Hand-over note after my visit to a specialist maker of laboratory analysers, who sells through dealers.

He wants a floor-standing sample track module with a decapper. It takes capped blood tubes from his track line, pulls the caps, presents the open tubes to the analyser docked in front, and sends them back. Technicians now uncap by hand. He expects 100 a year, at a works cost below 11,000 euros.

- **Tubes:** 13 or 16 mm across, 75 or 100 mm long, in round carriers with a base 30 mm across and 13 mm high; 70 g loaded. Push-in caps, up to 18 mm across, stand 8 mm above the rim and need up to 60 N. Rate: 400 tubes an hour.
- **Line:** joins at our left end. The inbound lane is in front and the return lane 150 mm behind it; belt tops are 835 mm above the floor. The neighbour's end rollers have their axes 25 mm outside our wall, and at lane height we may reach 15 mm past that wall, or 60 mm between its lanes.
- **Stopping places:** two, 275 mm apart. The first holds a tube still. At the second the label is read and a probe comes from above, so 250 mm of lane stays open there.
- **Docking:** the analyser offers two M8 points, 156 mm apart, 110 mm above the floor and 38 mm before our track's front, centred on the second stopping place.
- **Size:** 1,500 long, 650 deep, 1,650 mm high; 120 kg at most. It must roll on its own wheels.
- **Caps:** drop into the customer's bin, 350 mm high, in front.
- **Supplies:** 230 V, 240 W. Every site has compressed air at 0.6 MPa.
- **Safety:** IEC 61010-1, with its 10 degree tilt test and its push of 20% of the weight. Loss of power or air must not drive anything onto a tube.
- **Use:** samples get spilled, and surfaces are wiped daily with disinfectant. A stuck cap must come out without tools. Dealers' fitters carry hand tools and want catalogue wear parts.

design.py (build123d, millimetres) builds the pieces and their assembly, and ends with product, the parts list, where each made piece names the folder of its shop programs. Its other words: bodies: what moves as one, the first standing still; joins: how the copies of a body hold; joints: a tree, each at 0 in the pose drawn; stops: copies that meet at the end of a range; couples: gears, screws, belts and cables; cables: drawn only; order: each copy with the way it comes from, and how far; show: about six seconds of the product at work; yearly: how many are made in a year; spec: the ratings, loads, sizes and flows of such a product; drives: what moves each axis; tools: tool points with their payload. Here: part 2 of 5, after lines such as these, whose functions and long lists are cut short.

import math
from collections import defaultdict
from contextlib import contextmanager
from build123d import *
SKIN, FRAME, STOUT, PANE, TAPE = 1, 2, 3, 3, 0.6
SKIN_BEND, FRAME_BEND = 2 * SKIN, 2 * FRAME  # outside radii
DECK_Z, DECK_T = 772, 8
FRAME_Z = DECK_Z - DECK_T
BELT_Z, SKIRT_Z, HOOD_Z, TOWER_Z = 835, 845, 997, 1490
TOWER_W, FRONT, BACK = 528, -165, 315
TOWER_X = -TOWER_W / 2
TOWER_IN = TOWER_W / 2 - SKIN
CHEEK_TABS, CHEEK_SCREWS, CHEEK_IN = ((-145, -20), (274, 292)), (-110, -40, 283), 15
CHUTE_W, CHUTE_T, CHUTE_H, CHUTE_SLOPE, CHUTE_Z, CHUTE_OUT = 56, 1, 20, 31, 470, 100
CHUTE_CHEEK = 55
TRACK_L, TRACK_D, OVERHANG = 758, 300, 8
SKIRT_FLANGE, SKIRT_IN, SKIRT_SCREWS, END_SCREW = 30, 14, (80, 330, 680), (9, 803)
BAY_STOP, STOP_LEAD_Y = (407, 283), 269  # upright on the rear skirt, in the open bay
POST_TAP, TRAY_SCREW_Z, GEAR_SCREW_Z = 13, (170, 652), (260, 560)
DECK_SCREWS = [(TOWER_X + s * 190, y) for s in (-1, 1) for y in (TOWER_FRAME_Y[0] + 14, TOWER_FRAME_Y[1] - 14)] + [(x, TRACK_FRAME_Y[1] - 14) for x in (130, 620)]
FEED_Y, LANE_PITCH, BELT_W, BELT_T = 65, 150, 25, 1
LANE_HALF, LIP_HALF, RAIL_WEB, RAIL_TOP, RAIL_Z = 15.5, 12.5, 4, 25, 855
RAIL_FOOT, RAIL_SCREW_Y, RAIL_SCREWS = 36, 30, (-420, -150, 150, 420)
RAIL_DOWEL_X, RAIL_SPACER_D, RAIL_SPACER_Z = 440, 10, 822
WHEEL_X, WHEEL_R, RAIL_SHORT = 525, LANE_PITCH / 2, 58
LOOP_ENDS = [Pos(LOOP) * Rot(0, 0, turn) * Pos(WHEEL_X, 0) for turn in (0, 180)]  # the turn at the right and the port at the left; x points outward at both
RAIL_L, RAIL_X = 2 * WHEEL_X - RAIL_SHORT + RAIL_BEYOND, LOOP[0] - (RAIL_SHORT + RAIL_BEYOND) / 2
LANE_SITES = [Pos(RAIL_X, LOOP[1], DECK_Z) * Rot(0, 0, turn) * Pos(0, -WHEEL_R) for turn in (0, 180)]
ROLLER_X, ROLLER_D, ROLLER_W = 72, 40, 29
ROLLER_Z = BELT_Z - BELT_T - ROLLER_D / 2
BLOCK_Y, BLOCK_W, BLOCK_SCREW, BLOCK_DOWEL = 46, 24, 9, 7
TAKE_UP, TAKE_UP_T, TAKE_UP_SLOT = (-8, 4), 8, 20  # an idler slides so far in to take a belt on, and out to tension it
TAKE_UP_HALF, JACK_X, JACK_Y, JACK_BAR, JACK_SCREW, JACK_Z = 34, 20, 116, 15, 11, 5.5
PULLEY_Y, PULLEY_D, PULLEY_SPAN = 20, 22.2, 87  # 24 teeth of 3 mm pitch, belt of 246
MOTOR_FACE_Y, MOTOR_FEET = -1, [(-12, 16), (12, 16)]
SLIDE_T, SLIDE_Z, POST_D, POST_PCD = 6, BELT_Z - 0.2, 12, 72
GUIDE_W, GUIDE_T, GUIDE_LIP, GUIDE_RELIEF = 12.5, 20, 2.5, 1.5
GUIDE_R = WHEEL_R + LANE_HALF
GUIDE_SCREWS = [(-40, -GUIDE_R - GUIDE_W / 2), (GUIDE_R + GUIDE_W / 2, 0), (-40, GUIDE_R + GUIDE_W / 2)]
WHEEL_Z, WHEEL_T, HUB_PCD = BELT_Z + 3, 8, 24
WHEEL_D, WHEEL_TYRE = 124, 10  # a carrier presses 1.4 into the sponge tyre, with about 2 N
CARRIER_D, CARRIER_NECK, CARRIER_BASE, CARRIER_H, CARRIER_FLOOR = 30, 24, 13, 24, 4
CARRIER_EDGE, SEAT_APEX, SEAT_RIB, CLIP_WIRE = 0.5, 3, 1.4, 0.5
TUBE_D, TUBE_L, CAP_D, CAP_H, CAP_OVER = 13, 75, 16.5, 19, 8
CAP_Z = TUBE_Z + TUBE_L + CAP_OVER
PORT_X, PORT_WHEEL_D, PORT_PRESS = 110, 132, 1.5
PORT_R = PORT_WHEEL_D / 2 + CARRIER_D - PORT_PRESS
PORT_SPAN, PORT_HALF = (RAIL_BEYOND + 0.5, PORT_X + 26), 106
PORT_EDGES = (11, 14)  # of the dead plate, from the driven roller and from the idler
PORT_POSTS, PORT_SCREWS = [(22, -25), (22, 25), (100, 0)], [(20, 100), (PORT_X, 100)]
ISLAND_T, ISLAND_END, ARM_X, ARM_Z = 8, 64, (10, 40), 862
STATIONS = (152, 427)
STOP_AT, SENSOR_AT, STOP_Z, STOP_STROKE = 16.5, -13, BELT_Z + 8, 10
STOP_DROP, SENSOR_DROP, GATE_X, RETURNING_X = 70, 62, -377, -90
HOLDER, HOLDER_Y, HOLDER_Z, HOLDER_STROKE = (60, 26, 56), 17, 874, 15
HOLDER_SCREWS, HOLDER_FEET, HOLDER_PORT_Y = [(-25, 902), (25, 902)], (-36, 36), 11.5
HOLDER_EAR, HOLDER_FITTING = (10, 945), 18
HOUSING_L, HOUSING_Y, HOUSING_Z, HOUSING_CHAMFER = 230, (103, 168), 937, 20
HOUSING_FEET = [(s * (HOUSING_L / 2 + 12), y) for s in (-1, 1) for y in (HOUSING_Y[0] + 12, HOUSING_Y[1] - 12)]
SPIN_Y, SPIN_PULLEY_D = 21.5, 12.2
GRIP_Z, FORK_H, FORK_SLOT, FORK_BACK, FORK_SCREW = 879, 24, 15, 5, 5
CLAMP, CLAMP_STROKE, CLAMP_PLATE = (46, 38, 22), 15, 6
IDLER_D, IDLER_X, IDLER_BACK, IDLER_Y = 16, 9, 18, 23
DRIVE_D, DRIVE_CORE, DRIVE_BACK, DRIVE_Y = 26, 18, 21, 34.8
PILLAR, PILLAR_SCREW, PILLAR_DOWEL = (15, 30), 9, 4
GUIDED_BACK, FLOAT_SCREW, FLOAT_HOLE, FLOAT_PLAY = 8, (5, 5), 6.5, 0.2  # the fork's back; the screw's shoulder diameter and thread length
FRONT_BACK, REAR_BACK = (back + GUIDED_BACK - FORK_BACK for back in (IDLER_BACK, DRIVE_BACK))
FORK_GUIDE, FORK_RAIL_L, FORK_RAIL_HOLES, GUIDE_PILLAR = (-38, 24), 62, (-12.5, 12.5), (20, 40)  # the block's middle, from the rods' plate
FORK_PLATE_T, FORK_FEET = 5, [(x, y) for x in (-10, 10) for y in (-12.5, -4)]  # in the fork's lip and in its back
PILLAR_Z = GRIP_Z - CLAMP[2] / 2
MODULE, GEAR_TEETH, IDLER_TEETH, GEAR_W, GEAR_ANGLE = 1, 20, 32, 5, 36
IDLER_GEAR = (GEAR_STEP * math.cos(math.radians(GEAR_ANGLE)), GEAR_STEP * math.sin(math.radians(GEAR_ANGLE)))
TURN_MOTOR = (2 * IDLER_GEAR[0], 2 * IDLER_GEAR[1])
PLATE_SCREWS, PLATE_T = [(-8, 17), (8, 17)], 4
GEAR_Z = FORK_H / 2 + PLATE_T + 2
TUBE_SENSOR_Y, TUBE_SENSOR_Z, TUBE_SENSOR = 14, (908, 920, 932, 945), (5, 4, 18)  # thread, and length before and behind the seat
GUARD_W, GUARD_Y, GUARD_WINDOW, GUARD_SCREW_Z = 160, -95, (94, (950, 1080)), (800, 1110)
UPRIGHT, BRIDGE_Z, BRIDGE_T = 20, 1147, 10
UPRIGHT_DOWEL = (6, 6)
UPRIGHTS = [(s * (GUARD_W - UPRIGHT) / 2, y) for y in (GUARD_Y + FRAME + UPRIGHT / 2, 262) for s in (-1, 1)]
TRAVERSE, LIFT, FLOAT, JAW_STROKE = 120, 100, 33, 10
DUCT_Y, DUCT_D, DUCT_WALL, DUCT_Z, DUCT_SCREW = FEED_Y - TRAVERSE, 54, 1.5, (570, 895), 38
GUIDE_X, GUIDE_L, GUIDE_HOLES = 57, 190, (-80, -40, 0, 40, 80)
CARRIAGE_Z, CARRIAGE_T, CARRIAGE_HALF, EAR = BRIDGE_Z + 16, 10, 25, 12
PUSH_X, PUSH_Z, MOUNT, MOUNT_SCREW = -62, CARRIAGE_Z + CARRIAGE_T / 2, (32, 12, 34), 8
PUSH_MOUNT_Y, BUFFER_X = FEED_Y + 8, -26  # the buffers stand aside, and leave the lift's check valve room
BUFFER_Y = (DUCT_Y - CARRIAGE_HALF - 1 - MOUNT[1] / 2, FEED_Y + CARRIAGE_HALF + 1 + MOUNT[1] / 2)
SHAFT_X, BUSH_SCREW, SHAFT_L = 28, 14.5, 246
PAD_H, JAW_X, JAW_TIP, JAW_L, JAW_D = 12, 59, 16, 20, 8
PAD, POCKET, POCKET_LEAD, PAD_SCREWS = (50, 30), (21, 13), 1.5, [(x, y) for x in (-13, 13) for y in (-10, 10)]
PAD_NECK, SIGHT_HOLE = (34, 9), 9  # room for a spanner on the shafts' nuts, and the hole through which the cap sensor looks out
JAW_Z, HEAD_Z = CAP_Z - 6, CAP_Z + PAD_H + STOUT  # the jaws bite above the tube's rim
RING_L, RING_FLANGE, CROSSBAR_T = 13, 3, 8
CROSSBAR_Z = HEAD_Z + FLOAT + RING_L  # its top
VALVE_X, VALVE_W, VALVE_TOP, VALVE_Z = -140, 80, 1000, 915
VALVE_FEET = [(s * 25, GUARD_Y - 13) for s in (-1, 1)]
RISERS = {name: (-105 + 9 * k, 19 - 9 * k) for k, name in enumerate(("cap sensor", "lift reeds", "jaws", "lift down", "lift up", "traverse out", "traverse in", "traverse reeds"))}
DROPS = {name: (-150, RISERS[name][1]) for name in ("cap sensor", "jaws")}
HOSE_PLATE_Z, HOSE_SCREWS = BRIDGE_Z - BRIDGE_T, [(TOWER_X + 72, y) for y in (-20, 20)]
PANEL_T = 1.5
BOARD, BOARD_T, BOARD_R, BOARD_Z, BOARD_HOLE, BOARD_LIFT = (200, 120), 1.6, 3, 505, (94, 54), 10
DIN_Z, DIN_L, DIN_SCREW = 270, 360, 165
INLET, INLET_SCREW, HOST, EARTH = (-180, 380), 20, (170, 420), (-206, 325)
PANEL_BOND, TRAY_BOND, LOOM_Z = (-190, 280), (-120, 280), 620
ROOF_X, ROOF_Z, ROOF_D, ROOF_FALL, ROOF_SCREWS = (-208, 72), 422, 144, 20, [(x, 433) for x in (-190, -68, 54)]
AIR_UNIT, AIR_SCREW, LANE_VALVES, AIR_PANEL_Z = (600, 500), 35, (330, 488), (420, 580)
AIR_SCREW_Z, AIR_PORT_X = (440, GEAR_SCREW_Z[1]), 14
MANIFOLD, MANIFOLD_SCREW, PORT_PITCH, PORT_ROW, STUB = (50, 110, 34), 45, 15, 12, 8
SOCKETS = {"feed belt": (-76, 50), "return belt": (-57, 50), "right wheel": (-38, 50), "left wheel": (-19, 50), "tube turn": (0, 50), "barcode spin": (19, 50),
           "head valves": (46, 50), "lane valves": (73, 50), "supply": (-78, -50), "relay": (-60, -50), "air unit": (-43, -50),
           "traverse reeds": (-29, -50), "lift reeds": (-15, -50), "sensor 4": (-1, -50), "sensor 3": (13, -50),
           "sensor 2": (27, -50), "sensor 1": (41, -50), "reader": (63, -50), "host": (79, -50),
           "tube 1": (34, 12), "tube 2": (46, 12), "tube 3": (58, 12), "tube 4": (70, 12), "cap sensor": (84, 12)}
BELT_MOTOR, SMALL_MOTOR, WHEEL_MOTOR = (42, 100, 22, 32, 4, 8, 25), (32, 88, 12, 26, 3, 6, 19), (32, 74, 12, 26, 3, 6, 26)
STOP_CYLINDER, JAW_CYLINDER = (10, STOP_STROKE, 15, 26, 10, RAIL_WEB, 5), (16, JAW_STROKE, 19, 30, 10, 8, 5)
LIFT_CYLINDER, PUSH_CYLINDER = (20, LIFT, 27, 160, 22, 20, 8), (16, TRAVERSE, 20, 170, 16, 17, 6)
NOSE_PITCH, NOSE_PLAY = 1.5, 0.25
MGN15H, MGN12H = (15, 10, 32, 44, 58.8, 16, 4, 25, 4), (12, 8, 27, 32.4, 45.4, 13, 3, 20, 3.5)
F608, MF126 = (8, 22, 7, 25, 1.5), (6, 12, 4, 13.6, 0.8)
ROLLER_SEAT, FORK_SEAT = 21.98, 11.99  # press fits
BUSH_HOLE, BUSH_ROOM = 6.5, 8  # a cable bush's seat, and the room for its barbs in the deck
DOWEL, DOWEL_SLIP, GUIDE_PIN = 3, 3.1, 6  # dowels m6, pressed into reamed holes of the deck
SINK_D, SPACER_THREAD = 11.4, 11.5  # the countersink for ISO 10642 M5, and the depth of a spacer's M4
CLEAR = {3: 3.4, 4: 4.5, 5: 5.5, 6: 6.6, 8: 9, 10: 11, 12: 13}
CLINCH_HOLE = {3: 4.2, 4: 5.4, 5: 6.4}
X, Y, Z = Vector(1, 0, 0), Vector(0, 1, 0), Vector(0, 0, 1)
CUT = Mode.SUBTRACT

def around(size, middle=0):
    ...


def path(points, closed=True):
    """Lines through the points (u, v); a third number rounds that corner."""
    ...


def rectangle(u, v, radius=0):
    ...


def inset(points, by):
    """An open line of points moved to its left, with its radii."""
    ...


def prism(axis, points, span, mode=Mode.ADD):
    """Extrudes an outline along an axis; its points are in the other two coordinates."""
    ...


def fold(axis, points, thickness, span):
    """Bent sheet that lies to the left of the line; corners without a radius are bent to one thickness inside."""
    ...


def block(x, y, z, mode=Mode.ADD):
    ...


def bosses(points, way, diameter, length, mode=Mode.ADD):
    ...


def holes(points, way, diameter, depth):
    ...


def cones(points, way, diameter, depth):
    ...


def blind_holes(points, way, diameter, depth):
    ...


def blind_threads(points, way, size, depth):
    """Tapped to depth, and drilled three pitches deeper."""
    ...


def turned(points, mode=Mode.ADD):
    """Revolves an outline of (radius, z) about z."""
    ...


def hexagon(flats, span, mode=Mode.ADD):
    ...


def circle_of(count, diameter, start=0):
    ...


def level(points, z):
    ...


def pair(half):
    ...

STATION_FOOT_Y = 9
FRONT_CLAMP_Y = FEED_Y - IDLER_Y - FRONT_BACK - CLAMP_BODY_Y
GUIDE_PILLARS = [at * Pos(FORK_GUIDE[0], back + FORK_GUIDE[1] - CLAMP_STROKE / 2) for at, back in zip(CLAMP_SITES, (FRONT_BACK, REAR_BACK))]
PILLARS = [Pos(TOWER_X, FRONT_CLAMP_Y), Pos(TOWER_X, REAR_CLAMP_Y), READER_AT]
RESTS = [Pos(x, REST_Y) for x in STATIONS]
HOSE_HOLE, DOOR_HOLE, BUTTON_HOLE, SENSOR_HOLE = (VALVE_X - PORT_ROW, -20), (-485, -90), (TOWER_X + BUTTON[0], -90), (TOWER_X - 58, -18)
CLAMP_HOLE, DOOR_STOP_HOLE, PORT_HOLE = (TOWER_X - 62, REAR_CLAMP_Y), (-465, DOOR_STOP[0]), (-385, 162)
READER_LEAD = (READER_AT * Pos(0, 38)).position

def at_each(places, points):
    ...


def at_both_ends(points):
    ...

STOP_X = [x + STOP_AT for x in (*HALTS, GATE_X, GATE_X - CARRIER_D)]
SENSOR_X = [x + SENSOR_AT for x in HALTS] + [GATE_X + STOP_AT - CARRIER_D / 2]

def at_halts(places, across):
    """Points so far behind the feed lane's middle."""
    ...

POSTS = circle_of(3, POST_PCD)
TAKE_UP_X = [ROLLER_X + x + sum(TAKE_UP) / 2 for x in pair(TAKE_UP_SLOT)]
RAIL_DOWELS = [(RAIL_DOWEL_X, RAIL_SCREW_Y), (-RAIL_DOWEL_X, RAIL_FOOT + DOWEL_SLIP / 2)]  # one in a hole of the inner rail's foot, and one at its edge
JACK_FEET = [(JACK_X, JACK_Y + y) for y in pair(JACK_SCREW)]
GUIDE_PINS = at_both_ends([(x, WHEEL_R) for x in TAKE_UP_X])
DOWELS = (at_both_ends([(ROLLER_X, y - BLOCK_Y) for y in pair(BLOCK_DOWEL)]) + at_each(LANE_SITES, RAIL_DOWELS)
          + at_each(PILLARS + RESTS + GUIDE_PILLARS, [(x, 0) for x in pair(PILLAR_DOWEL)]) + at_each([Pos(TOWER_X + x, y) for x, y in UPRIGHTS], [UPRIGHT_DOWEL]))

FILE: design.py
def make_deck():
    left, right = 2 - TOWER_W, -2
    rail_screws = at_each(LANE_SITES, [(x, y) for x in RAIL_SCREWS for y in pair(RAIL_SCREW_Y)])
    with BuildPart() as piece:
        prism("z", [(left, FRONT + 12, 3), (right, FRONT + 12, 3), (right, 2, 2), (TRACK_L - 1, 2, 3), (TRACK_L - 1, TRACK_D - 2, 3),
                    (right, TRACK_D - 2, 2), (right, BACK - 3, 3), (left, BACK - 3, 3)], (-DECK_T, 0))
        for size, points in (
                (DOWEL, DOWELS),
                (GUIDE_PIN, GUIDE_PINS),
                (4, rail_screws + at_both_ends([(ROLLER_X + x, y) for x, y in MOTOR_FEET] + JACK_FEET) + [(STATIONS[1] + x, y) for x, y in HOUSING_FEET]
                 + [(VALVE_X + x, y) for x, y in VALVE_FEET] + [(TOWER_X + x, DUCT_Y) for x in pair(DUCT_SCREW)]),
                (5, DECK_SCREWS + at_both_ends([(x, JACK_Y) for x in TAKE_UP_X]) + [(x, y) for x in (CHEEK_IN - TOWER_W, -CHEEK_IN) for y in CHEEK_SCREWS]),
                (CLEAR[4], at_each(PILLARS + RESTS + GUIDE_PILLARS, [(0, y) for y in pair(PILLAR_SCREW)]) + at_each(LOOP_ENDS[:1], POSTS) + at_each(LOOP_ENDS[1:], PORT_POSTS)),
                (CLEAR[5], [(TOWER_X + x, y) for x, y in UPRIGHTS] + [(x, y) for x in SKIRT_SCREWS for y in (SKIRT_IN, TRACK_D - SKIRT_IN)]
                 + at_both_ends([(ROLLER_X + x, -BLOCK_Y) for x in pair(BLOCK_SCREW)])),
                (9, at_halts(STOP_X, STOP_DROP) + at_halts(SENSOR_X, SENSOR_DROP) + [HOSE_HOLE, (BAY_STOP[0], STOP_LEAD_Y), DOOR_STOP_HOLE]),
                (BUSH_ROOM, [(x, HOLDER_PORT_Y) for x in STATIONS] + [place for name, place in RISERS.items() if name in SOCKETS]),
                (14, [DOOR_HOLE, BUTTON_HOLE, CLAMP_HOLE, PORT_HOLE, (READER_LEAD.X, READER_LEAD.Y), (STATIONS[1] + TURN_MOTOR[0], FEED_Y + SPIN_Y + TURN_MOTOR[1])]
                 + [(VALVE_X + x, GUARD_Y + FRAME + MANIFOLD[2] / 2) for x in pair(PORT_ROW)]),
                (24, [SENSOR_HOLE, (TOWER_X + TURN_MOTOR[0], FEED_Y + DRIVE_Y + TURN_MOTOR[1] - CLAMP_STROKE / 2)]),
                (WHEEL_MOTOR[0] + 4, at_each(LOOP_ENDS[:1], [(0, 0)])),
                (DUCT_D + 1, [(TOWER_X, DUCT_Y)])):
            holes(level(points, 0), -Z, size, DECK_T)
        for x, y in at_both_ends([(ROLLER_X, -PULLEY_Y)]):
            prism("z", rectangle(around(32, x), around(14, y), 3), (-DECK_T, 0), CUT)
    return piece.part


BED_Z, LIP_Z = BELT_Z - BELT_T, BELT_Z + CARRIER_BASE + 0.8
RAIL_SECTION = [(y, z - DECK_Z) for y, z in (
    (LANE_HALF, DECK_Z), (RAIL_FOOT, DECK_Z), (RAIL_FOOT, DECK_Z + 4), (LANE_HALF + RAIL_WEB, DECK_Z + 4), (LANE_HALF + RAIL_WEB, RAIL_Z - 4),
    (RAIL_TOP, RAIL_Z - 4), (RAIL_TOP, RAIL_Z), (LIP_HALF, RAIL_Z), (LIP_HALF, LIP_Z), (LANE_HALF, LIP_Z),
    (LANE_HALF, BED_Z), (4, BED_Z), (4, BED_Z - 3), (LANE_HALF, BED_Z - 4))]


RAIL_MITRE = RAIL_L / 2 - RAIL_TOP  # where an inner rail's ends, cut at 45 degrees, would meet the lane's middle


def lane_rail(length):
    """A ledge carries the belt, and a lip keeps the carriers' bases down."""
    prism("x", RAIL_SECTION, around(length))
    holes([(x, RAIL_SCREW_Y, 0) for x in RAIL_SCREWS], Z, CLEAR[4], 4)
    holes([(x, LANE_HALF, RAIL_SPACER_Z - DECK_Z) for x in RAIL_SCREWS], Y, CLEAR[4], RAIL_WEB)


def make_outer_rail():
    with BuildPart() as piece:
        lane_rail(RAIL_L)
    return piece.part


def make_inner_rail():
    """Its slanted ends lead the carriers in. Both lanes have the same rail; the return lane leaves its threads empty."""
    far = RAIL_MITRE + RAIL_FOOT
    with BuildPart() as piece:
        lane_rail(2 * far)
        prism("z", [(-RAIL_MITRE, 0), (RAIL_MITRE, 0), (far, RAIL_FOOT), (-far, RAIL_FOOT)], (0, RAIL_Z - DECK_Z), Mode.INTERSECT)
        holes(level(RAIL_DOWELS[:1], 0), Z, DOWEL_SLIP, 4)
        for places, size in ((STOP_X, STOP_CYLINDER[4]), (SENSOR_X, 8)):
            holes([(x - RAIL_X, LANE_HALF, STOP_Z - DECK_Z) for x in places], Y, size, RAIL_WEB)
    return piece.part


def spacer(diameter, length):
    with BuildPart() as piece:
        bosses([(0, 0, 0)], Z, diameter, length)
        blind_threads([(0, 0, 0)], Z, 4, SPACER_THREAD)
        blind_threads([(0, 0, length)], -Z, 4, SPACER_THREAD)
    return piece.part


def make_rail_spacer():  # sets the lane's width just under the belt
    return spacer(RAIL_SPACER_D, 2 * LANE_HALF)


ROLLER_SHOULDER = WHEEL_R - BLOCK_Y - BLOCK_W / 2 - F608[4]
ROLLER_SHAFT = BLOCK_W + 2 * F608[4] + 18.5


def make_belt_roller():
    r, half, tip = ROLLER_D / 2, ROLLER_W / 2, ROLLER_SHOULDER + ROLLER_SHAFT
    with BuildPart() as piece:
        turned([(0, -half), (r - 0.8, -half), (r - 0.2, 0.6 - half), (r, -5), (r, 5), (r - 0.2, half - 0.6), (r - 0.8, half), (5.5, half),
                (5.5, ROLLER_SHOULDER), (3.99, ROLLER_SHOULDER), (3.99, tip - 0.5), (3.5, tip), (0, tip)])
    return piece.part


def bearing_block(foot):
    block(around(32), around(BLOCK_W), (foot, 14))
    holes([(0, -BLOCK_W / 2, 0)], Y, ROLLER_SEAT, BLOCK_W)
    chamfer(edges().filter_by(GeomType.CIRCLE), 0.3)
    blind_threads([(x, 0, foot) for x in pair(BLOCK_SCREW)], Z, 5, 14)


def make_bearing_block():
    with BuildPart() as piece:
        bearing_block(DECK_Z - ROLLER_Z)
        blind_holes([(0, y, DECK_Z - ROLLER_Z) for y in pair(BLOCK_DOWEL)], Z, DOWEL_SLIP, 6)
    return piece.part


def make_idler_block():
    with BuildPart() as piece:
        bearing_block(DECK_Z + TAKE_UP_T - ROLLER_Z)
    return piece.part


IDLER_SCREWS = [(x, BLOCK_Y, 0) for x in pair(BLOCK_SCREW)]


def make_idler_slide():  # two pins in the deck keep it square; it is jacked and clamped beside the belt, from above
    width = GUIDE_PIN + 0.2
    with BuildPart() as piece:
        with BuildSketch():
            add(Face(path(rectangle(pair(TAKE_UP_HALF), (BLOCK_Y - BLOCK_W / 2, JACK_Y + 10), 3))))
            with Locations([(x, y) for x in pair(TAKE_UP_SLOT) for y in (WHEEL_R, JACK_Y)]):
                SlotCenterToCenter(TAKE_UP[1] - TAKE_UP[0], width, mode=CUT)
        extrude(amount=TAKE_UP_T)
        holes(IDLER_SCREWS, Z, CLEAR[5], TAKE_UP_T)
        cones(IDLER_SCREWS, Z, SINK_D, SINK_D / 2)
    return piece.part


def make_jack_block():
    with BuildPart() as piece:
        block(around(JACK_BAR), pair(JACK_SCREW + 6), (0, JACK_BAR))
        holes([(0, y, 0) for y in pair(JACK_SCREW)], Z, CLEAR[4], JACK_BAR)
        holes([(-JACK_BAR / 2, 0, JACK_Z)], X, 5, JACK_BAR)
    return piece.part


def make_motor_bracket():
    drop = FRAME_Z - ROLLER_Z + PULLEY_SPAN
    with BuildPart() as piece:
        fold("x", [(27, 0), (-STOUT, 0), (-STOUT, -drop - 24)], STOUT, around(44))
        holes([(x, y - MOTOR_FACE_Y, 0) for x, y in MOTOR_FEET], -Z, CLEAR[4], STOUT)
        prism("y", rectangle(around(BELT_MOTOR[2] + 0.5), around(BELT_MOTOR[2] + 2.5, -drop), BELT_MOTOR[2] / 2 + 0.25), (-STOUT, 0), CUT)
        for x, z in circle_of(2, BELT_MOTOR[3]):
            prism("y", rectangle(around(CLEAR[4], x), around(CLEAR[4] + 2, z - drop), CLEAR[4] / 2), (-STOUT, 0), CUT)
    return piece.part


SLIDE_HALF, SLIDE_FROM, BELT_GROOVE = GUIDE_R + GUIDE_W, 0.5 - RAIL_SHORT, BELT_W + 2


def make_slide_plate():
    corner, tongue = ROLLER_X + TAKE_UP[0] - 15, WHEEL_R - 17
    side = [(SLIDE_FROM, SLIDE_HALF, 2), (corner, SLIDE_HALF, 4), (corner, tongue, 6), (SLIDE_HALF + 1, tongue, 20)]
    with BuildPart() as piece:
        prism("z", side + [(x, -y, r) for x, y, r in side[::-1]], (-SLIDE_T, 0))
        for y in pair(WHEEL_R):
            block((SLIDE_FROM, ROLLER_X), around(BELT_GROOVE, y), (BED_Z - SLIDE_Z, 0), CUT)
        holes([(0, 0, 0)], -Z, WHEEL_MOTOR[2], SLIDE_T)
        holes(level(circle_of(2, WHEEL_MOTOR[3]), 0), -Z, CLEAR[3], SLIDE_T)
        holes(level(POSTS, 0), -Z, CLEAR[4], SLIDE_T)
        holes(level(GUIDE_SCREWS, 0), -Z, 4, SLIDE_T)
    return piece.part


def tube(diameter, wall, length):
    with BuildPart() as piece:
        with BuildSketch():
            Circle(diameter / 2)
            Circle(diameter / 2 - wall, mode=CUT)
        extrude(amount=length)
    return piece.part


def make_plate_spacer():
    return spacer(POST_D, SLIDE_Z - SLIDE_T - DECK_Z)


def make_turn_guide():  # its lip goes on from the outer rails' lips, and keeps the carriers upright round the turn
    with BuildPart() as piece:
        for r, top, mode in ((SLIDE_HALF, GUIDE_T, Mode.ADD), (GUIDE_R - GUIDE_LIP, GUIDE_T, CUT), (GUIDE_R, LIP_Z - SLIDE_Z, CUT)):
            prism("z", [(SLIDE_FROM, -r), (r, -r, r), (r, r, r), (SLIDE_FROM, r)], (0, top), mode)
        for y in pair(WHEEL_R):
            block((0, SLIDE_HALF), around(BELT_GROOVE, y), (0, GUIDE_RELIEF), CUT)
        holes(level(GUIDE_SCREWS, 0), Z, CLEAR[4], GUIDE_T)
    return piece.part


def make_transfer_wheel():
    with BuildPart() as piece:
        with BuildSketch():
            Circle(WHEEL_D / 2 - WHEEL_TYRE - 0.05)
            Circle(6, mode=CUT)
            with Locations(circle_of(3, HUB_PCD, 60)):
                Circle(1.5, mode=CUT)
            with PolarLocations(32, 6):
                Circle(12, mode=CUT)
        extrude(amount=WHEEL_T)
    return piece.part


def make_wheel_tyre():  # closed-cell EPDM sponge
    return tube(WHEEL_D, WHEEL_TYRE, WHEEL_T)


def make_port_tyre():  # closed-cell EPDM sponge
    return tube(PORT_WHEEL_D, (PORT_WHEEL_D - WHEEL_D) / 2 + WHEEL_TYRE, WHEEL_T)


PORT_BOLTS = [(x, s * y) for x, y in PORT_SCREWS for s in (-1, 1)]
ISLAND_Z = SLIDE_Z + ISLAND_T


def make_port_plate():  # the belts end in its two slots
    with BuildPart() as piece:
        prism("z", rectangle(PORT_SPAN, pair(PORT_HALF), 2), (-FRAME, 0))
        for y, edge in zip(pair(WHEEL_R), PORT_EDGES):
            prism("z", rectangle((0, ROLLER_X + edge), around(2 * LANE_HALF + 1, y), 1), (-FRAME, 0), CUT)
        holes(level(PORT_POSTS + PORT_BOLTS, 0), -Z, CLEAR[4], FRAME)
    return piece.part


def make_port_spacer():
    return spacer(POST_D, SLIDE_Z - FRAME - DECK_Z)


def make_port_island():  # the inner wall of both lanes, from the rails to the wheel
    with BuildPart() as piece:
        prism("z", rectangle((PORT_SPAN[0], ISLAND_END), pair(WHEEL_R - LANE_HALF - 0.5), 4), (0, ISLAND_T))
        holes([(PORT_X, 0, 0)], Z, PORT_WHEEL_D + 4, ISLAND_T)
        holes(level(PORT_POSTS[:2], 0), Z, CLEAR[4], ISLAND_T)
    return piece.part


def port_guide():
    """The outer wall and lip of a lane, with a shallow pocket in which the carriers go round the wheel."""
    block(PORT_SPAN, (GUIDE_R - GUIDE_LIP, PORT_HALF), (0, GUIDE_T))
    holes([(PORT_X, 0, 0)], Z, 2 * (PORT_R - GUIDE_LIP), GUIDE_T)
    block(PORT_SPAN, (0, GUIDE_R), (0, LIP_Z - SLIDE_Z), CUT)
    holes([(PORT_X, 0, 0)], Z, 2 * PORT_R, LIP_Z - SLIDE_Z)
    holes(level(PORT_SCREWS, 0), Z, CLEAR[4], GUIDE_T)


def make_feed_guide():
    with BuildPart() as piece:
        port_guide()
    return piece.part


def make_return_guide():
    with BuildPart() as piece:
        port_guide()
        mirror(about=Plane.XZ, mode=Mode.REPLACE)
    return piece.part


def make_port_arm():  # holds the motor over the wheel
    (heel, knee), wide, narrow, tip = ARM_X, PORT_POSTS[1][1] + 7, WHEEL_MOTOR[0] / 2 + 2, PORT_X + WHEEL_MOTOR[0] / 2 + 2
    side = [(heel, wide, 3), (knee + 12, wide), (PORT_X - 20, narrow), (tip, narrow, 10)]
    with BuildPart() as piece:
        fold("y", [(heel, ISLAND_Z), (knee, ISLAND_Z), (knee, ARM_Z), (tip, ARM_Z)], STOUT, pair(wide))
        prism("z", side + [(x, -y, *r) for x, y, *r in side[::-1]], (ISLAND_Z, ARM_Z + STOUT), Mode.INTERSECT)
        holes(level(PORT_POSTS[:2], ISLAND_Z), Z, CLEAR[4], STOUT)
        holes([(PORT_X, 0, ARM_Z)], Z, WHEEL_MOTOR[2], STOUT)
        holes([(PORT_X + x, y, ARM_Z) for x, y in circle_of(2, WHEEL_MOTOR[3])], Z, CLEAR[3], STOUT)
    return piece.part


HUB_H, HUB_FLANGE, HUB_SCREW_Z = 12, 3, 6


def make_wheel_hub():
    with BuildPart() as piece:
        turned([(3.3, -5), (5.5, -5), (5.95, -4.5), (5.95, 0), (16, 0), (16, HUB_FLANGE), (8, HUB_FLANGE), (8, HUB_H - 0.5), (7.5, HUB_H), (3, HUB_H), (3, -4.7)])
        holes(level(circle_of(3, HUB_PCD, 60), 0), Z, CLEAR[3], HUB_FLANGE)
        holes([(0, 0, HUB_SCREW_Z)], X, 3, 8)
    return piece.part


CARRIER_BORE = CARRIER_NECK - 4
CARRIER_OUTSIDE = [(CARRIER_D / 2 - CARRIER_EDGE, 0), (CARRIER_D / 2, CARRIER_EDGE), (CARRIER_D / 2 - 0.15, CARRIER_BASE, 0.8), (CARRIER_NECK / 2, CARRIER_BASE, 0.5),
                   (CARRIER_NECK / 2 - 0.2, CARRIER_H)]
CARRIER_INSIDE = [(CARRIER_BORE / 2, CARRIER_H), (CARRIER_BORE / 2 - 0.3, CARRIER_FLOOR, 0.8), (0, CARRIER_FLOOR)]
CARRIER_UNDER = [(0, CARRIER_FLOOR - 2), (CARRIER_BORE / 2 + 1.3, CARRIER_FLOOR - 2, 1), (CARRIER_BORE / 2 + 1.6, CARRIER_BASE - 2, 0.6),
                 (CARRIER_D / 2 - 1.8, CARRIER_BASE - 2, 0.6), (CARRIER_D / 2 - 1.6, 0)]


def make_carrier():  # four ribs make a cone that centres the tube's round end
    reach = CARRIER_BORE / 2 + 0.5
    with BuildPart() as piece:
        with BuildSketch(Plane.XY.offset(CARRIER_FLOOR)):
            for turn in pair(45):
                Rectangle(2 * reach, SEAT_RIB, rotation=turn)
        extrude(amount=reach, taper=1)
        turned([(0, CARRIER_FLOOR), (2.5, CARRIER_FLOOR), (2.6, SEAT_APEX + 2.6), (reach + 2, SEAT_APEX + reach + 2), (0, SEAT_APEX + reach + 2)], CUT)
        turned(CARRIER_OUTSIDE + CARRIER_INSIDE + CARRIER_UNDER)
    return piece.part


# Each leg bears on the cup with its knee, four times as hard as on the tube, so that the wire stays when a tube is drawn.
# A tube of 13 bends it by 0.6, one of 16 by 2.1 (930 MPa); its end is turned down in a crook, over the cup's rim, so that a hand meets no cut end.
WIRE_R, WIRE_SET = 2 * CLIP_WIRE, (-4, 1)  # degrees that its corners and knees are bent further than they sit
WIRE_LEG = [(CARRIER_BORE / 2 - 1.6, 0, WIRE_R), (CARRIER_BORE / 2 - 0.4, 5, WIRE_R), (TUBE_D / 2 - 0.15, 21, WIRE_R), (CARRIER_BORE / 2 - 1.4, 25, WIRE_R), (CARRIER_BORE / 2 - 0.4, 21.2)]
WIRE_LINE = [(-p[0], *p[1:]) for p in WIRE_LEG[::-1]] + WIRE_LEG


def make_carrier_spring():  # two lie crossed in each carrier and centre tubes of 13 to 16
    line = Plane.XZ * path(WIRE_LINE, closed=False)
    with BuildPart() as piece:
        with BuildSketch(Plane(line @ 0, z_dir=line % 0)):
            Circle(CLIP_WIRE / 2)
        sweep(path=line)
    return piece.part


# ---------------------------------------------------------------- Stations, clamps and tube turn

def make_station_bracket():
    half, top, low, (ear, ear_z) = HOLDER[0] / 2 + 2, HOLDER_Z + HOLDER[2], SKIRT_Z + 2 * STOUT, HOLDER_EAR
    side = [(half, 903, 1), (55, 903, 2), (55, 918, 2), (half, 918, 1), (half, ear_z, 2), (half - ear, ear_z, 2), (half - ear, top, 1)]
    with BuildPart() as piece:
        prism("y", [(-66, low), (42, low), (42, low + 5, 2), (half, low + 12, 2), *side, *[(-x, z, r) for x, z, r in side[::-1]],
                    (-half, 884, 1), (-44, 884, 2), (-66, low + 4, 2)], (0, STOUT))
        for foot in ((-42, -14), (14, 42)):
            fold("x", [(2 - HOLDER_Y, SKIRT_Z), (STOUT, SKIRT_Z), (STOUT, low + 2)], STOUT, foot)
        prism("y", rectangle(around(38), around(22, GRIP_Z + 1), 2), (0, STOUT), CUT)
        holes([(x, 0, z) for x, z in HOLDER_SCREWS], Y, CLEAR[4], STOUT)
        holes([(x, STATION_FOOT_Y - HOLDER_Y, SKIRT_Z) for x in HOLDER_FEET], Z, CLEAR[4], STOUT)
    return piece.part


HOUSING_PROFILE = [(HOUSING_L / 2, DECK_Z), (HOUSING_L / 2, HOUSING_Z - HOUSING_CHAMFER), (HOUSING_L / 2 - HOUSING_CHAMFER, HOUSING_Z)]
HOUSING_PROFILE += [(-x, z) for x, z in HOUSING_PROFILE[::-1]]


def make_station_housing():
    foot = HOUSING_L / 2 + 22
    line = [(foot, DECK_Z + SKIN), (HOUSING_L / 2, DECK_Z + SKIN), *HOUSING_PROFILE[1:-1], (-HOUSING_L / 2, DECK_Z + SKIN), (-foot, DECK_Z + SKIN)]
    with BuildPart() as piece:
        fold("y", line, SKIN, HOUSING_Y)
        holes(level(HOUSING_FEET, DECK_Z), Z, CLEAR[4], SKIN)
    return piece.part


def make_housing_back():
    line = [HOUSING_PROFILE[0], *[(x, z, SKIN_BEND) for x, z in HOUSING_PROFILE[1:-1]], HOUSING_PROFILE[-1]]
    with BuildPart() as piece:
        prism("y", inset(line, SKIN), (-SKIN, 0))
    return piece.part


def pillar(height, bar=PILLAR):
    block(around(bar[0]), around(bar[1]), (0, height))
    blind_threads([(0, y, 0) for y in pair(PILLAR_SCREW)], Z, 4, 10)
    blind_holes([(x, 0, 0) for x in pair(PILLAR_DOWEL)], Z, DOWEL_SLIP, 6)


def make_pillar():
    with BuildPart() as piece:
        pillar(PILLAR_Z - DECK_Z)
        blind_threads([(0, y, PILLAR_Z - DECK_Z) for y in pair(PILLAR_SCREW)], -Z, 4, 12)
    return piece.part


FORK_PLATE_Z = GRIP_Z - FORK_H / 2 - FORK_PLATE_T
FORK_RAIL_Z = FORK_PLATE_Z - MGN12H[5]


def make_guide_pillar():
    with BuildPart() as piece:
        pillar(FORK_RAIL_Z - DECK_Z, GUIDE_PILLAR)
        blind_threads([(0, y, FORK_RAIL_Z - DECK_Z) for y in FORK_RAIL_HOLES], -Z, 3, 8)
    return piece.part


def block_screws(size, middle=(0, 0)):
    return [(middle[0] + u, middle[1] + v) for u in pair(size[7] / 2) for v in pair(size[7] / 2)]


def make_fork_plate():  # goes from under a clamp's fork, past its pillar, to its rail block; y = 0 is the fork's back
    (x, y), half = FORK_GUIDE, MGN12H[7] / 2 + 5
    with BuildPart() as piece:
        prism("z", [(15, -16, 2), (15, 9, 2), (-10, 9, 3), (x + half, 22, 3), (x + half, y + half, 3), (x - half, y + half, 3), (x - half, 6, 6), (x + 7, -16, 6)], (0, FORK_PLATE_T))
        holes(level(FORK_FEET + block_screws(MGN12H, FORK_GUIDE), 0), Z, CLEAR[3], FORK_PLATE_T)
    return piece.part

CLAMP_TOP = PILLAR_Z + CLAMP[2]


def make_sensor_bracket():
    back = TUBE_SENSOR_Y + STOUT
    with BuildPart() as piece:
        fold("x", [(FRONT_CLAMP_Y - 16, CLAMP_TOP), (back, CLAMP_TOP), (back, TUBE_SENSOR_Z[-1] + 8)], STOUT, around(16))
        holes([(0, FRONT_CLAMP_Y + y, CLAMP_TOP) for y in pair(PILLAR_SCREW)], Z, CLEAR[4], STOUT)
        holes([(0, TUBE_SENSOR_Y, z) for z in TUBE_SENSOR_Z], Y, TUBE_SENSOR[0], STOUT)
    return piece.part


REST_H = GRIP_Z + FORK_H / 2 - 2 - DECK_Z


def make_rest_pillar():
    with BuildPart() as piece:
        pillar(REST_H)
        blind_threads([(x, -PILLAR[1] / 2, GRIP_Z - DECK_Z) for x in pair(FORK_SCREW)], Y, 3, 8)
    return piece.part


def fork(width, tip, back, guided):
    """A C that opens toward -y, with its rollers' axes on y = 0. It is screwed on by its back; a guided one by its underside."""
    high, slot, wall = FORK_H / 2, FORK_SLOT / 2, back - (GUIDED_BACK - FLOAT_PLAY if guided else FORK_BACK)
    prism("x", [(-tip, -high), (back, -high), (back, high), (-tip, high), (-tip, slot), (wall, slot, 3), (wall, -slot, 3), (-tip, -slot)], around(width))
    if guided:
        holes([(0, wall, 0)], Y, FLOAT_HOLE, back - wall)
        holes([(x, back + y, -high) for x, y in FORK_FEET[::2]], Z, 3, high - slot)
        blind_threads([(x, back + y, -high) for x, y in FORK_FEET[1::2]], Z, 3, 6)
    else:
        holes([(x, wall, 0) for x in pair(FORK_SCREW)], Y, CLEAR[3], back - wall)


IDLER_TIP, TUBE_RELIEF = 4, (9, 2)


def idler_fork(back, guided):
    """Its lips are relieved, so that only the rollers touch the tube."""
    with BuildPart() as piece:
        fork(34, IDLER_TIP, back, guided)
        block(around(TUBE_RELIEF[0]), (-IDLER_TIP, TUBE_RELIEF[1] - IDLER_TIP), around(FORK_H), CUT)
        holes([(x, 0, 0) for x in pair(IDLER_X)], Z, CLEAR[4], FORK_H / 2)
        holes([(x, 0, 0) for x in pair(IDLER_X)], -Z, 4, FORK_H / 2)
    return piece.part


def make_idler_fork():
    return idler_fork(IDLER_BACK, False)


def make_clamp_fork():
    return idler_fork(FRONT_BACK, True)


def drive_fork(width, back, guided):
    with BuildPart() as piece:
        fork(width, 9, back, guided)
        holes([(0, 0, -FORK_H / 2)], Z, FORK_SEAT, FORK_H)
        blind_threads(level(PLATE_SCREWS, FORK_H / 2), -Z, 3, 6)
    return piece.part


def make_drive_fork():
    return drive_fork(26, DRIVE_BACK, False)


def make_datum_fork():
    return drive_fork(28, REAR_BACK, True)


def make_motor_plate():
    with BuildPart() as piece:
        prism("z", [(-13, 9, 2), (12, 9, 2), (18, 4, 4), (TURN_MOTOR[0] + 18, 4, 12), (TURN_MOTOR[0] + 18, TURN_MOTOR[1] + 18, 14),
                    (TURN_MOTOR[0] - 18, TURN_MOTOR[1] + 18, 12), (12, 24, 6), (-13, 24, 2)], (0, PLATE_T))
        holes(level(PLATE_SCREWS, 0) + [(TURN_MOTOR[0] + x, TURN_MOTOR[1] + y, 0) for x, y in circle_of(2, SMALL_MOTOR[3], 90)], Z, CLEAR[3], PLATE_T)
        holes([(*TURN_MOTOR, 0)], Z, SMALL_MOTOR[2], PLATE_T)
        holes([(*IDLER_GEAR, 0)], Z, 4, PLATE_T)
    return piece.part


CORE_HALF, TYRE_W, CORE_SCREW_Z = FORK_SLOT / 2 - 0.3, 8, 4
TYRE = (DRIVE_D, (DRIVE_D - DRIVE_CORE) / 2, TYRE_W)


def make_roller_core():
    r, seat = DRIVE_CORE / 2, TYRE_W - CORE_HALF
    with BuildPart() as piece:
        turned([(3.3, -CORE_HALF), (r - 0.6, -CORE_HALF), (r - 0.05, 0.6 - CORE_HALF), (r - 0.05, seat), (r + 1, seat), (r + 1, CORE_HALF), (3, CORE_HALF), (3, 0.3 - CORE_HALF)])
        holes([(0, 0, CORE_SCREW_Z)], -Y, 3, r + 1)
    return piece.part


def make_roller_tyre():  # 80 Shore A
    return tube(*TYRE)


HUB_Z = GEAR_W + 3
SHAFT_COLLAR = FORK_H / 2 + MF126[4]
FLAT_Y, SHAFT_FLATS = 2.5, (around(5, CORE_SCREW_Z), (GEAR_Z + 1, GEAR_Z + HUB_Z + 2.5))
CLIP_GROOVE, SHAFT_END = (-SHAFT_COLLAR - 0.8, -SHAFT_COLLAR), -SHAFT_COLLAR - 3  # for DIN 6799 4


def make_roller_shaft():  # with its clip off and the core's set screw slack it draws out upward, and frees a worn roller
    top, (low, high) = FORK_H / 2 + SMALL_MOTOR[6], CLIP_GROOVE
    with BuildPart() as piece:
        turned([(0, SHAFT_END), (2.5, SHAFT_END), (2.99, SHAFT_END + 0.5), (2.99, low), (2, low), (2, high), (2.99, high),
                (2.99, SHAFT_COLLAR), (3.7, SHAFT_COLLAR), (3.7, GEAR_Z), (2.99, GEAR_Z), (2.99, top - 0.5), (2.5, top), (0, top)])
        for span in SHAFT_FLATS:
            block(pair(3), (-3, -FLAT_Y), span, CUT)
    return piece.part


BACKLASH = 0.1


def spur_teeth(teeth):
    """Involute teeth of 20 degrees, with a tooth on +x."""
    pitch = MODULE * teeth / 2
    base, tip, root = pitch * math.cos(math.radians(20)), pitch + MODULE, pitch - 1.25 * MODULE
    involute = lambda r: math.tan(a := math.acos(min(1, base / r))) - a
    half = lambda r: (math.pi * MODULE / 2 - BACKLASH) / (2 * pitch) + involute(pitch) - involute(r)
    spot = lambda r, a: Vector(r * math.cos(a), r * math.sin(a))
    start, edges = max(base, root + 0.2), []
    flank = (start, (start + tip) / 2, tip)
    for a in (2 * math.pi * k / teeth for k in range(teeth)):
        edges += [Edge.make_line(spot(root, a - half(start)), spot(start, a - half(start))),
                  Edge.make_three_point_arc(*[spot(r, a - half(r)) for r in flank]),
                  Edge.make_line(spot(tip, a - half(tip)), spot(tip, a + half(tip))),
                  Edge.make_three_point_arc(*[spot(r, a + half(r)) for r in flank[::-1]]),
                  Edge.make_line(spot(start, a + half(start)), spot(root, a + half(start))),
                  Edge.make_line(spot(root, a + half(start)), spot(root, a + 2 * math.pi / teeth - half(start)))]
    extrude(Face(Wire(edges)), amount=GEAR_W, dir=Z)


def make_turn_gear():
    with BuildPart() as piece:
        spur_teeth(GEAR_TEETH)
        bosses([(0, 0, GEAR_W)], Z, 13, 6)
        holes([(0, 0, 0)], Z, 6, GEAR_W + 6)
        holes([(0, 0, HUB_Z)], X, 3, 7)
    return piece.part


def make_idler_gear():  # runs greased on its shoulder screw
    with BuildPart() as piece:
        spur_teeth(IDLER_TEETH)
        bosses([(0, 0, 0)], -Z, 10, 1.9)
        holes([(0, 0, GEAR_W)], -Z, 5, GEAR_W + 1.9)
    return piece.part


PAD_R, PAD_BACK, LINING = 8, 24, 1.5
PAD_LINE = [(9, -3), (0, 5, PAD_R), (-9, -3)]
PAD_TALL, PAD_SCREW = 20, 14


def make_holder_pad():
    seat = inset(PAD_LINE, -LINING)
    with BuildPart() as piece:
        prism("z", [(18, PAD_BACK), (-18, PAD_BACK), (-18, seat[0][1]), *seat[::-1], (18, seat[0][1])], around(PAD_TALL))
        holes([(x, -5, 0) for x in pair(PAD_SCREW)], Y, CLEAR[3], PAD_BACK + 5)
    return piece.part


def make_pad_lining():
    with BuildPart() as piece:
        fold("z", inset(PAD_LINE, -LINING), LINING, around(PAD_TALL))
    return piece.part


REST_D = SPIN_Y + DRIVE_BACK - 8.5


def make_back_rest():
    with BuildPart() as piece:
        prism("z", [(-15, 0), (-15, 3 - REST_D), (-9, -REST_D), (9, -REST_D), (15, 3 - REST_D), (15, 0)], around(PAD_TALL))
        holes([(x, 0, 0) for x in pair(FORK_SCREW)], -Y, CLEAR[3], REST_D)
        holes([(x, -REST_D, 0) for x in pair(FORK_SCREW)], Y, 6.5, REST_D - 15)
    return piece.part


# ---------------------------------------------------------------- Decapper

UPRIGHT_L = BRIDGE_Z - BRIDGE_T - DECK_Z
GUIDE_Y = FEED_Y - TRAVERSE / 2
MOUNTS = [(PUSH_X, PUSH_MOUNT_Y), *[(BUFFER_X, y) for y in BUFFER_Y]]


def make_upright():
    with BuildPart() as piece:
        block(around(UPRIGHT), around(UPRIGHT), (0, UPRIGHT_L))
        blind_threads([(0, 0, 0)], Z, 5, 13)
        blind_holes([(*UPRIGHT_DOWEL, 0)], Z, DOWEL_SLIP, 6)
        blind_threads([(0, 0, UPRIGHT_L)], -Z, 5, 11)
        blind_threads([(0, -UPRIGHT / 2, z - DECK_Z) for z in GUARD_SCREW_Z], Y, 4, 8)
    return piece.part


def make_guard():
    with BuildPart() as piece:
        prism("y", rectangle(around(GUARD_W), (DECK_Z + 1, BRIDGE_Z), 2), (0, FRAME))
        prism("y", rectangle(around(GUARD_WINDOW[0]), GUARD_WINDOW[1], 2), (0, FRAME), CUT)
        holes([(x, 0, z) for x, _ in UPRIGHTS[:2] for z in GUARD_SCREW_Z], Y, CLEAR[4], FRAME)
    return piece.part


def make_bridge():
    with BuildPart() as piece:
        prism("z", rectangle(around(GUARD_W), (UPRIGHTS[0][1] - UPRIGHT / 2, UPRIGHTS[2][1] + UPRIGHT / 2), 2), (-BRIDGE_T, 0))
        prism("z", rectangle(pair(SHAFT_X + 9), (DUCT_Y - 11, FEED_Y + 11), 6), (-BRIDGE_T, 0), CUT)
        prism("z", rectangle(pair(45), (BUFFER_Y[1] + 30, UPRIGHTS[2][1] - 25), 10), (-BRIDGE_T, 0), CUT)
        holes(level(UPRIGHTS, 0), -Z, CLEAR[5], BRIDGE_T)
        holes([(GUIDE_X, GUIDE_Y + y, 0) for y in GUIDE_HOLES], -Z, 3, BRIDGE_T)
        holes([(x + u, y, 0) for x, y in MOUNTS for u in pair(MOUNT_SCREW)], -Z, CLEAR[4], BRIDGE_T)
        holes([(x - TOWER_X, y, 0) for x, y in HOSE_SCREWS], -Z, 4, BRIDGE_T)
    return piece.part


HOSE_BUSHES = [*RISERS.values(), *DROPS.values()]


def make_hose_plate():
    (left, front), (_, back) = HOSE_SCREWS
    (near, _), *_, (far, tip) = RISERS.values()
    with BuildPart() as piece:
        prism("z", [(left - 8, front - 9, 3), (near, front - 9, 10), (far - 12, tip - 10, 6), (far + 10, tip - 10, 4), (far + 10, tip + 6, 6), (near + 6, back + 9, 6), (left - 8, back + 9, 3)], (-FRAME, 0))
        holes(level(HOSE_SCREWS, 0), -Z, CLEAR[4], FRAME)
        holes(level(HOSE_BUSHES, 0), -Z, BUSH_HOLE, FRAME)
    return piece.part


def mount(bore):
    with BuildPart() as piece:
        block(around(MOUNT[0]), around(MOUNT[1]), (0, MOUNT[2]))
        holes([(0, -MOUNT[1] / 2, PUSH_Z - BRIDGE_Z)], Y, bore, MOUNT[1])
        blind_threads([(x, 0, 0) for x in pair(MOUNT_SCREW)], Z, 4, 8)
    return piece.part


def make_cylinder_mount():
    return mount(PUSH_CYLINDER[4] + NOSE_PLAY)


def make_buffer_mount():
    return mount(8)


BLOCK_SCREWS, BLOCK_COUNTERBORE = block_screws(MGN15H), (6.5, 3.5)  # the screws end 0.5 short of the depth of the block's threads
BUSH = (10, 19, 29)


def make_carriage_plate():
    half, ear = CARRIAGE_HALF, EAR - CARRIAGE_HALF
    with BuildPart() as piece:
        prism("z", [(75, half, 3), (-44, half, 3), (-44, ear, 6), (-75, ear, 2), (-75, -half, 2), (75, -half, 3)], (0, CARRIAGE_T))
        holes([(0, 0, 0)], Z, LIFT_CYLINDER[4] + NOSE_PLAY, CARRIAGE_T)
        holes([(x, 0, 0) for x in pair(SHAFT_X)], Z, BUSH[1], CARRIAGE_T)
        holes([(x, y, 0) for x in pair(SHAFT_X) for y in pair(BUSH_SCREW)], Z, 4, CARRIAGE_T)
        holes([(GUIDE_X + x, y, 0) for x, y in BLOCK_SCREWS], Z, CLEAR[3], CARRIAGE_T)
        holes([(GUIDE_X + x, y, CARRIAGE_T) for x, y in BLOCK_SCREWS], -Z, *BLOCK_COUNTERBORE)
        holes([(PUSH_X, -half, CARRIAGE_T / 2)], Y, CLEAR[6], EAR)
    return piece.part


RING_D = 12


def make_crossbar():
    with BuildPart() as piece:
        with BuildSketch():
            SlotCenterToCenter(2 * SHAFT_X, 20)
            Circle(LIFT_CYLINDER[6] / 2, mode=CUT)
            with Locations([(x, 0) for x in pair(SHAFT_X)]):
                Circle(RING_D / 2, mode=CUT)
        extrude(amount=-CROSSBAR_T)
    return piece.part


def make_lift_ring():
    r = RING_D / 2 + 0.02
    with BuildPart() as piece:
        turned([(4, -RING_L), (r - 0.5, -RING_L), (r, 1 - RING_L), (r, 0), (8, 0), (8, RING_FLANGE), (4, RING_FLANGE)])
    return piece.part


NUT_Z = CROSSBAR_Z + RING_FLANGE - HEAD_Z
SHAFT_THREAD, SHAFT_STUD = (NUT_Z, NUT_Z + 16), 10


def make_lift_shaft():
    with BuildPart() as piece:
        turned([(0, -SHAFT_STUD), (2.3, -SHAFT_STUD), (3, 0.7 - SHAFT_STUD), (3, -2), (2.3, -2), (2.3, 0), (3.9, 0), (3.9, NUT_Z), (4.3, NUT_Z), (5, NUT_Z + 0.7),
                (5, SHAFT_THREAD[1]), (4.3, SHAFT_THREAD[1]), (4.3, SHAFT_THREAD[1] + 2), (5, SHAFT_THREAD[1] + 2), (5, SHAFT_L - 0.7), (4.3, SHAFT_L), (0, SHAFT_L)])
    return piece.part


def make_jaw_plate():
    low = JAW_Z - HEAD_Z - 11
    with BuildPart() as piece:
        fold("y", [(JAW_X, low), (JAW_X, 0), (-JAW_X, 0), (-JAW_X, low)], STOUT, around(PAD[1]))
        holes([(x, 0, 0) for x in pair(SHAFT_X)], -Z, 6.2, STOUT)
        holes(level(PAD_SCREWS, 0), -Z, 3, STOUT)
        for s in (-1, 1):
            holes([(s * JAW_X, 0, JAW_Z - HEAD_Z)], X * -s, JAW_CYLINDER[4] + 0.2, STOUT)
    return piece.part


PAD_STEPS = ((-PAD[0] / 2, -PAD_NECK[0] / 2), (PAD_NECK[0] / 2, PAD[0] / 2))


def make_contact_pad():
    """The cap goes into its pocket. Its bores alone guide the jaws and carry their side load, and the pocket's wall strips the cap off them as they open."""
    r, depth = POCKET[0] / 2, POCKET[1]
    with BuildPart() as piece:
        block(around(PAD[0]), around(PAD[1]), (-depth, PAD_H))
        turned([(0, 0), (r, 0), (r, POCKET_LEAD - depth), (r + POCKET_LEAD, -depth), (0, -depth)], CUT)
        holes([(-PAD[0] / 2, 0, JAW_Z - CAP_Z)], X, JAW_D, PAD[0])
        holes([(0, 0, JAW_Z - CAP_Z)], Y, TUBE_SENSOR[0], PAD[1] / 2)
        holes([(0, 0, JAW_Z - CAP_Z)], -Y, SIGHT_HOLE, PAD[1] / 2)
        holes(level(PAD_SCREWS, -depth), Z, CLEAR[3], depth + PAD_H)
        for side in PAD_STEPS:
            block(side, around(PAD[1]), (PAD_H - PAD_NECK[1], PAD_H), CUT)
    return piece.part


def make_cap_jaw():
    r = JAW_D / 2 - 0.06
    with BuildPart() as piece:
        turned([(0, 0), (r, 0), (r, JAW_L - 5), (0.3, JAW_L), (0, JAW_L)])
        blind_threads([(0, 0, 0)], Z, 4, 7)
    return piece.part


def make_valve_plate():
    with BuildPart() as piece:
        fold("x", [(-22, DECK_Z), (FRAME, DECK_Z), (FRAME, VALVE_TOP)], FRAME, around(VALVE_W - 4))
        holes([(x, y - GUARD_Y, DECK_Z) for x, y in VALVE_FEET], Z, CLEAR[4], FRAME)
        holes([(0, 0, VALVE_Z + z) for z in pair(MANIFOLD_SCREW)], Y, CLEAR[4], FRAME)
    return piece.part


def make_cap_duct():
    return tube(DUCT_D, DUCT_WALL, DUCT_Z[1] - DUCT_Z[0])


def make_duct_flange():
    with BuildPart() as piece:
        with BuildSketch():
            RectangleRounded(2 * DUCT_SCREW + 16, DUCT_D + 14, 10)
            Circle(DUCT_D / 2 + 0.1, mode=CUT)
            with Locations([(x, 0) for x in pair(DUCT_SCREW)]):
                Circle(CLEAR[4] / 2, mode=CUT)
        extrude(amount=-FRAME)
    return piece.part


def make_duct_liner():
    r = DUCT_D / 2 - DUCT_WALL - 0.3
    with BuildPart() as piece:
        turned([(r - 2, -30), (r - 0.5, -30), (r, -29), (r, 0), (r + 6, 0), (r + 6, 18), (r + 4.5, 18), (r - 2, 0)])
    return piece.part


CHUTE_RUN = (DUCT_Y - FRONT) / math.cos(math.radians(CHUTE_SLOPE))


def make_chute():
    """Lies along y, with the front panel's face at y = 0; high cheeks lap the duct, and end 2 behind the panel."""
    half, head, slope = CHUTE_W / 2, CHUTE_RUN + 50, math.radians(CHUTE_SLOPE)
    front = lambda z: (SKIN + 2) / math.cos(slope) + z * math.tan(slope)
    with BuildPart() as piece:
        fold("y", [(-half, CHUTE_H), (-half, 0), (half, 0), (half, CHUTE_H)], CHUTE_T, (-CHUTE_OUT, head))
        for side in ((-half, CHUTE_T - half), (half - CHUTE_T, half)):
            prism("x", [(front(CHUTE_H), CHUTE_H), (head, CHUTE_H), (head, CHUTE_CHEEK, 5), (front(CHUTE_CHEEK), CHUTE_CHEEK, 5)], side)
        fillet(piece.edges().filter_by(Axis.X).group_by(Axis.Y)[0].group_by(Axis.Z)[-1], 4)
    return piece.part


DRIP, DRIP_Y = (420, 250, 20), 60
DRIP_SECTION = [(-DRIP[1] / 2, DRIP[2]), (-DRIP[1] / 2, 0, 2 * CHUTE_T), (DRIP[1] / 2, 0, 2 * CHUTE_T), (DRIP[1] / 2, DRIP[2])]


def make_drip_tray():  # a channel, which its two ends close; it holds 1.9 litres
    with BuildPart() as piece:
        fold("x", DRIP_SECTION, CHUTE_T, around(DRIP[0]))
    return piece.part


def make_tray_end():
    with BuildPart() as piece:
        prism("x", inset(DRIP_SECTION, CHUTE_T), around(CHUTE_T))
    return piece.part


# ---------------------------------------------------------------- Electrical and air panels

BOARD_HOLES = [(u, v) for u in pair(BOARD_HOLE[0]) for v in pair(BOARD_HOLE[1])] + [(u, v) for u in pair(26) for v in (22, -28)]


def make_electrical_panel():
    with BuildPart() as piece:
        prism("y", rectangle(pair(TOWER_IN - FRAME_BEND), (GEAR_SCREW_Z[0] - 15, GEAR_SCREW_Z[1] + 15), 5), (0, PANEL_T))
        holes([(x, 0, z) for x in pair(TOWER_IN - POST_TAP) for z in GEAR_SCREW_Z], Y, CLEAR[4], PANEL_T)
        holes([(u, 0, BOARD_Z + v) for u, v in BOARD_HOLES], Y, 4.2, PANEL_T)
        holes([(x, 0, z) for x, z in (EARTH, PANEL_BOND)], Y, 4, PANEL_T)
        holes([(INLET[0] + u, 0, INLET[1]) for u in pair(INLET_SCREW)] + [(x, 0, DIN_Z) for x in pair(DIN_SCREW)] + [(x, 0, z) for x, z in ROOF_SCREWS], Y, CLINCH_HOLE[3], PANEL_T)
        prism("y", rectangle(around(29, INLET[0]), around(48, INLET[1]), 2), (0, PANEL_T), CUT)
        holes([(HOST[0], 0, HOST[1])], Y, 12.2, PANEL_T)
    return piece.part


def make_drip_roof():
    """Covers all that is on mains, and sheds what comes through the deck into the drip tray."""
    with BuildPart() as piece:
        fold("x", [(-ROOF_D, ROOF_Z - ROOF_FALL), (0, ROOF_Z), (0, ROOF_Z + 18)], SKIN, ROOF_X)
        holes([(x, 0, z) for x, z in ROOF_SCREWS], -Y, CLEAR[3], SKIN)
    return piece.part


def make_air_panel():
    with BuildPart() as piece:
        prism("y", rectangle((FRAME_BEND, TRACK_L - FRAME_BEND), AIR_PANEL_Z, 5), (0, PANEL_T))
        screws = [(x, z) for x in (POST_TAP, TRACK_L - POST_TAP) for z in AIR_SCREW_Z]
        screws += [(x + u, z) for (x, z), half in ((AIR_UNIT, AIR_SCREW), (LANE_VALVES, MANIFOLD_SCREW)) for u in pair(half)]
        holes([(x, 0, z) for x, z in screws], Y, CLEAR[4], PANEL_T)
        prism("y", rectangle(around(58, AIR_UNIT[0]), around(30, AIR_UNIT[1]), 12), (0, PANEL_T), CUT)
        for span in ((35, 260), (400, 540), (660, 723)):
            prism("y", rectangle(span, (AIR_PANEL_Z[0] + 25, AIR_PANEL_Z[1] - 25), 12), (0, PANEL_T), CUT)
    return piece.part


def make_controller_board():
    with BuildPart() as piece:
        with BuildSketch():
            RectangleRounded(*BOARD, BOARD_R)
            with Locations(BOARD_HOLES):
                Circle(1.6, mode=CUT)
        extrude(amount=BOARD_T)
    return piece.part


# ---------------------------------------------------------------- Bought parts

def make_button_screw(size, length):  # ISO 7380
    r, k = 0.95 * size, 0.55 * size
    with BuildPart() as piece:
        turned([(0, -length), (0.38 * size, -length), (size / 2, 0.12 * size - length), (size / 2, 0), (r, 0), (r, 0.15 * k), (0.9 * r, 0.4 * k), (0.4 * r, k), (0, k)])
        hexagon(0.62 * size, (0.35 * k, k), CUT)
    return piece.part


def make_cap_screw(size, length):  # ISO 4762
    r = {3: 5.5, 4: 7, 5: 8.5, 6: 10}[size] / 2
    with BuildPart() as piece:
        turned([(0, -length), (0.38 * size, -length), (size / 2, 0.12 * size - length), (size / 2, 0), (r, 0), (r, 0.9 * size), (0.9 * r, size), (0, size)])
        hexagon(0.8 * size, (0.45 * size, size), CUT)
    return piece.part


def make_countersunk_screw(size, length):  # ISO 10642
    with BuildPart() as piece:
        turned([(0, -length), (0.38 * size, -length), (size / 2, 0.12 * size - length), (size / 2, -0.62 * size), (1.12 * size, 0), (0, 0)])
        hexagon(0.6 * size, (-0.45 * size, 0), CUT)
    return piece.part


def make_set_screw(size, length):  # ISO 4026
    with BuildPart() as piece:
        turned([(0, -length), (0.38 * size, -length), (size / 2, 0.12 * size - length), (size / 2, 0), (0, 0)])
        hexagon(size / 2, (-1.5, 0), CUT)
    return piece.part


def make_hex_bolt(size, length):  # ISO 4017
    with BuildPart() as piece:
        hexagon(13, (0, 5.3))
        bosses([(0, 0, 0)], -Z, size, length)
    return piece.part


def make_nut(size, height, flats=None):  # ISO 4032 and ISO 4035, unless it has flats of its own
    with BuildPart() as piece:
        hexagon(flats or {4: 7, 6: 10, 8: 13, 10: 16, 12: 18, 16: 24}[size], (0, height))
        holes([(0, 0, 0)], Z, size, height)
    return piece.part


def make_washer(bore, outside, thickness):  # ISO 7089
    return tube(outside, (outside - bore) / 2, thickness)


def make_round(*outline):
    with BuildPart() as piece:
        turned(outline)
    return piece.part


def make_dowel(diameter, length):  # ISO 2338
    r, edge = diameter / 2, diameter / 10
    return make_round((0, 0), (r - edge, 0), (r, edge), (r, length - edge), (r - edge, length), (0, length))


def make_shaft_clip():  # DIN 6799 4
    with BuildPart() as piece:
        turned(rectangle((2, 4.5), (0, 0.7)))
        block((0, 5), around(3.4), (0, 0.7), CUT)
    return piece.part


def make_flush_stud():
    return make_round((0, 0), (2, 0), (2, 9.5), (1.55, 10), (0, 10))


def make_clinch_nut(size):
    shank, (body, height) = CLINCH_HOLE[size] / 2, {3: (6.3, 1.5), 4: (7.9, 2), 5: (8.7, 2)}[size]
    return make_round((size / 2, -0.9), (shank, -0.9), (shank, 0), (body / 2, 0), (body / 2, height), (size / 2, height))


LUG_T, LUG_L = 0.8, 16
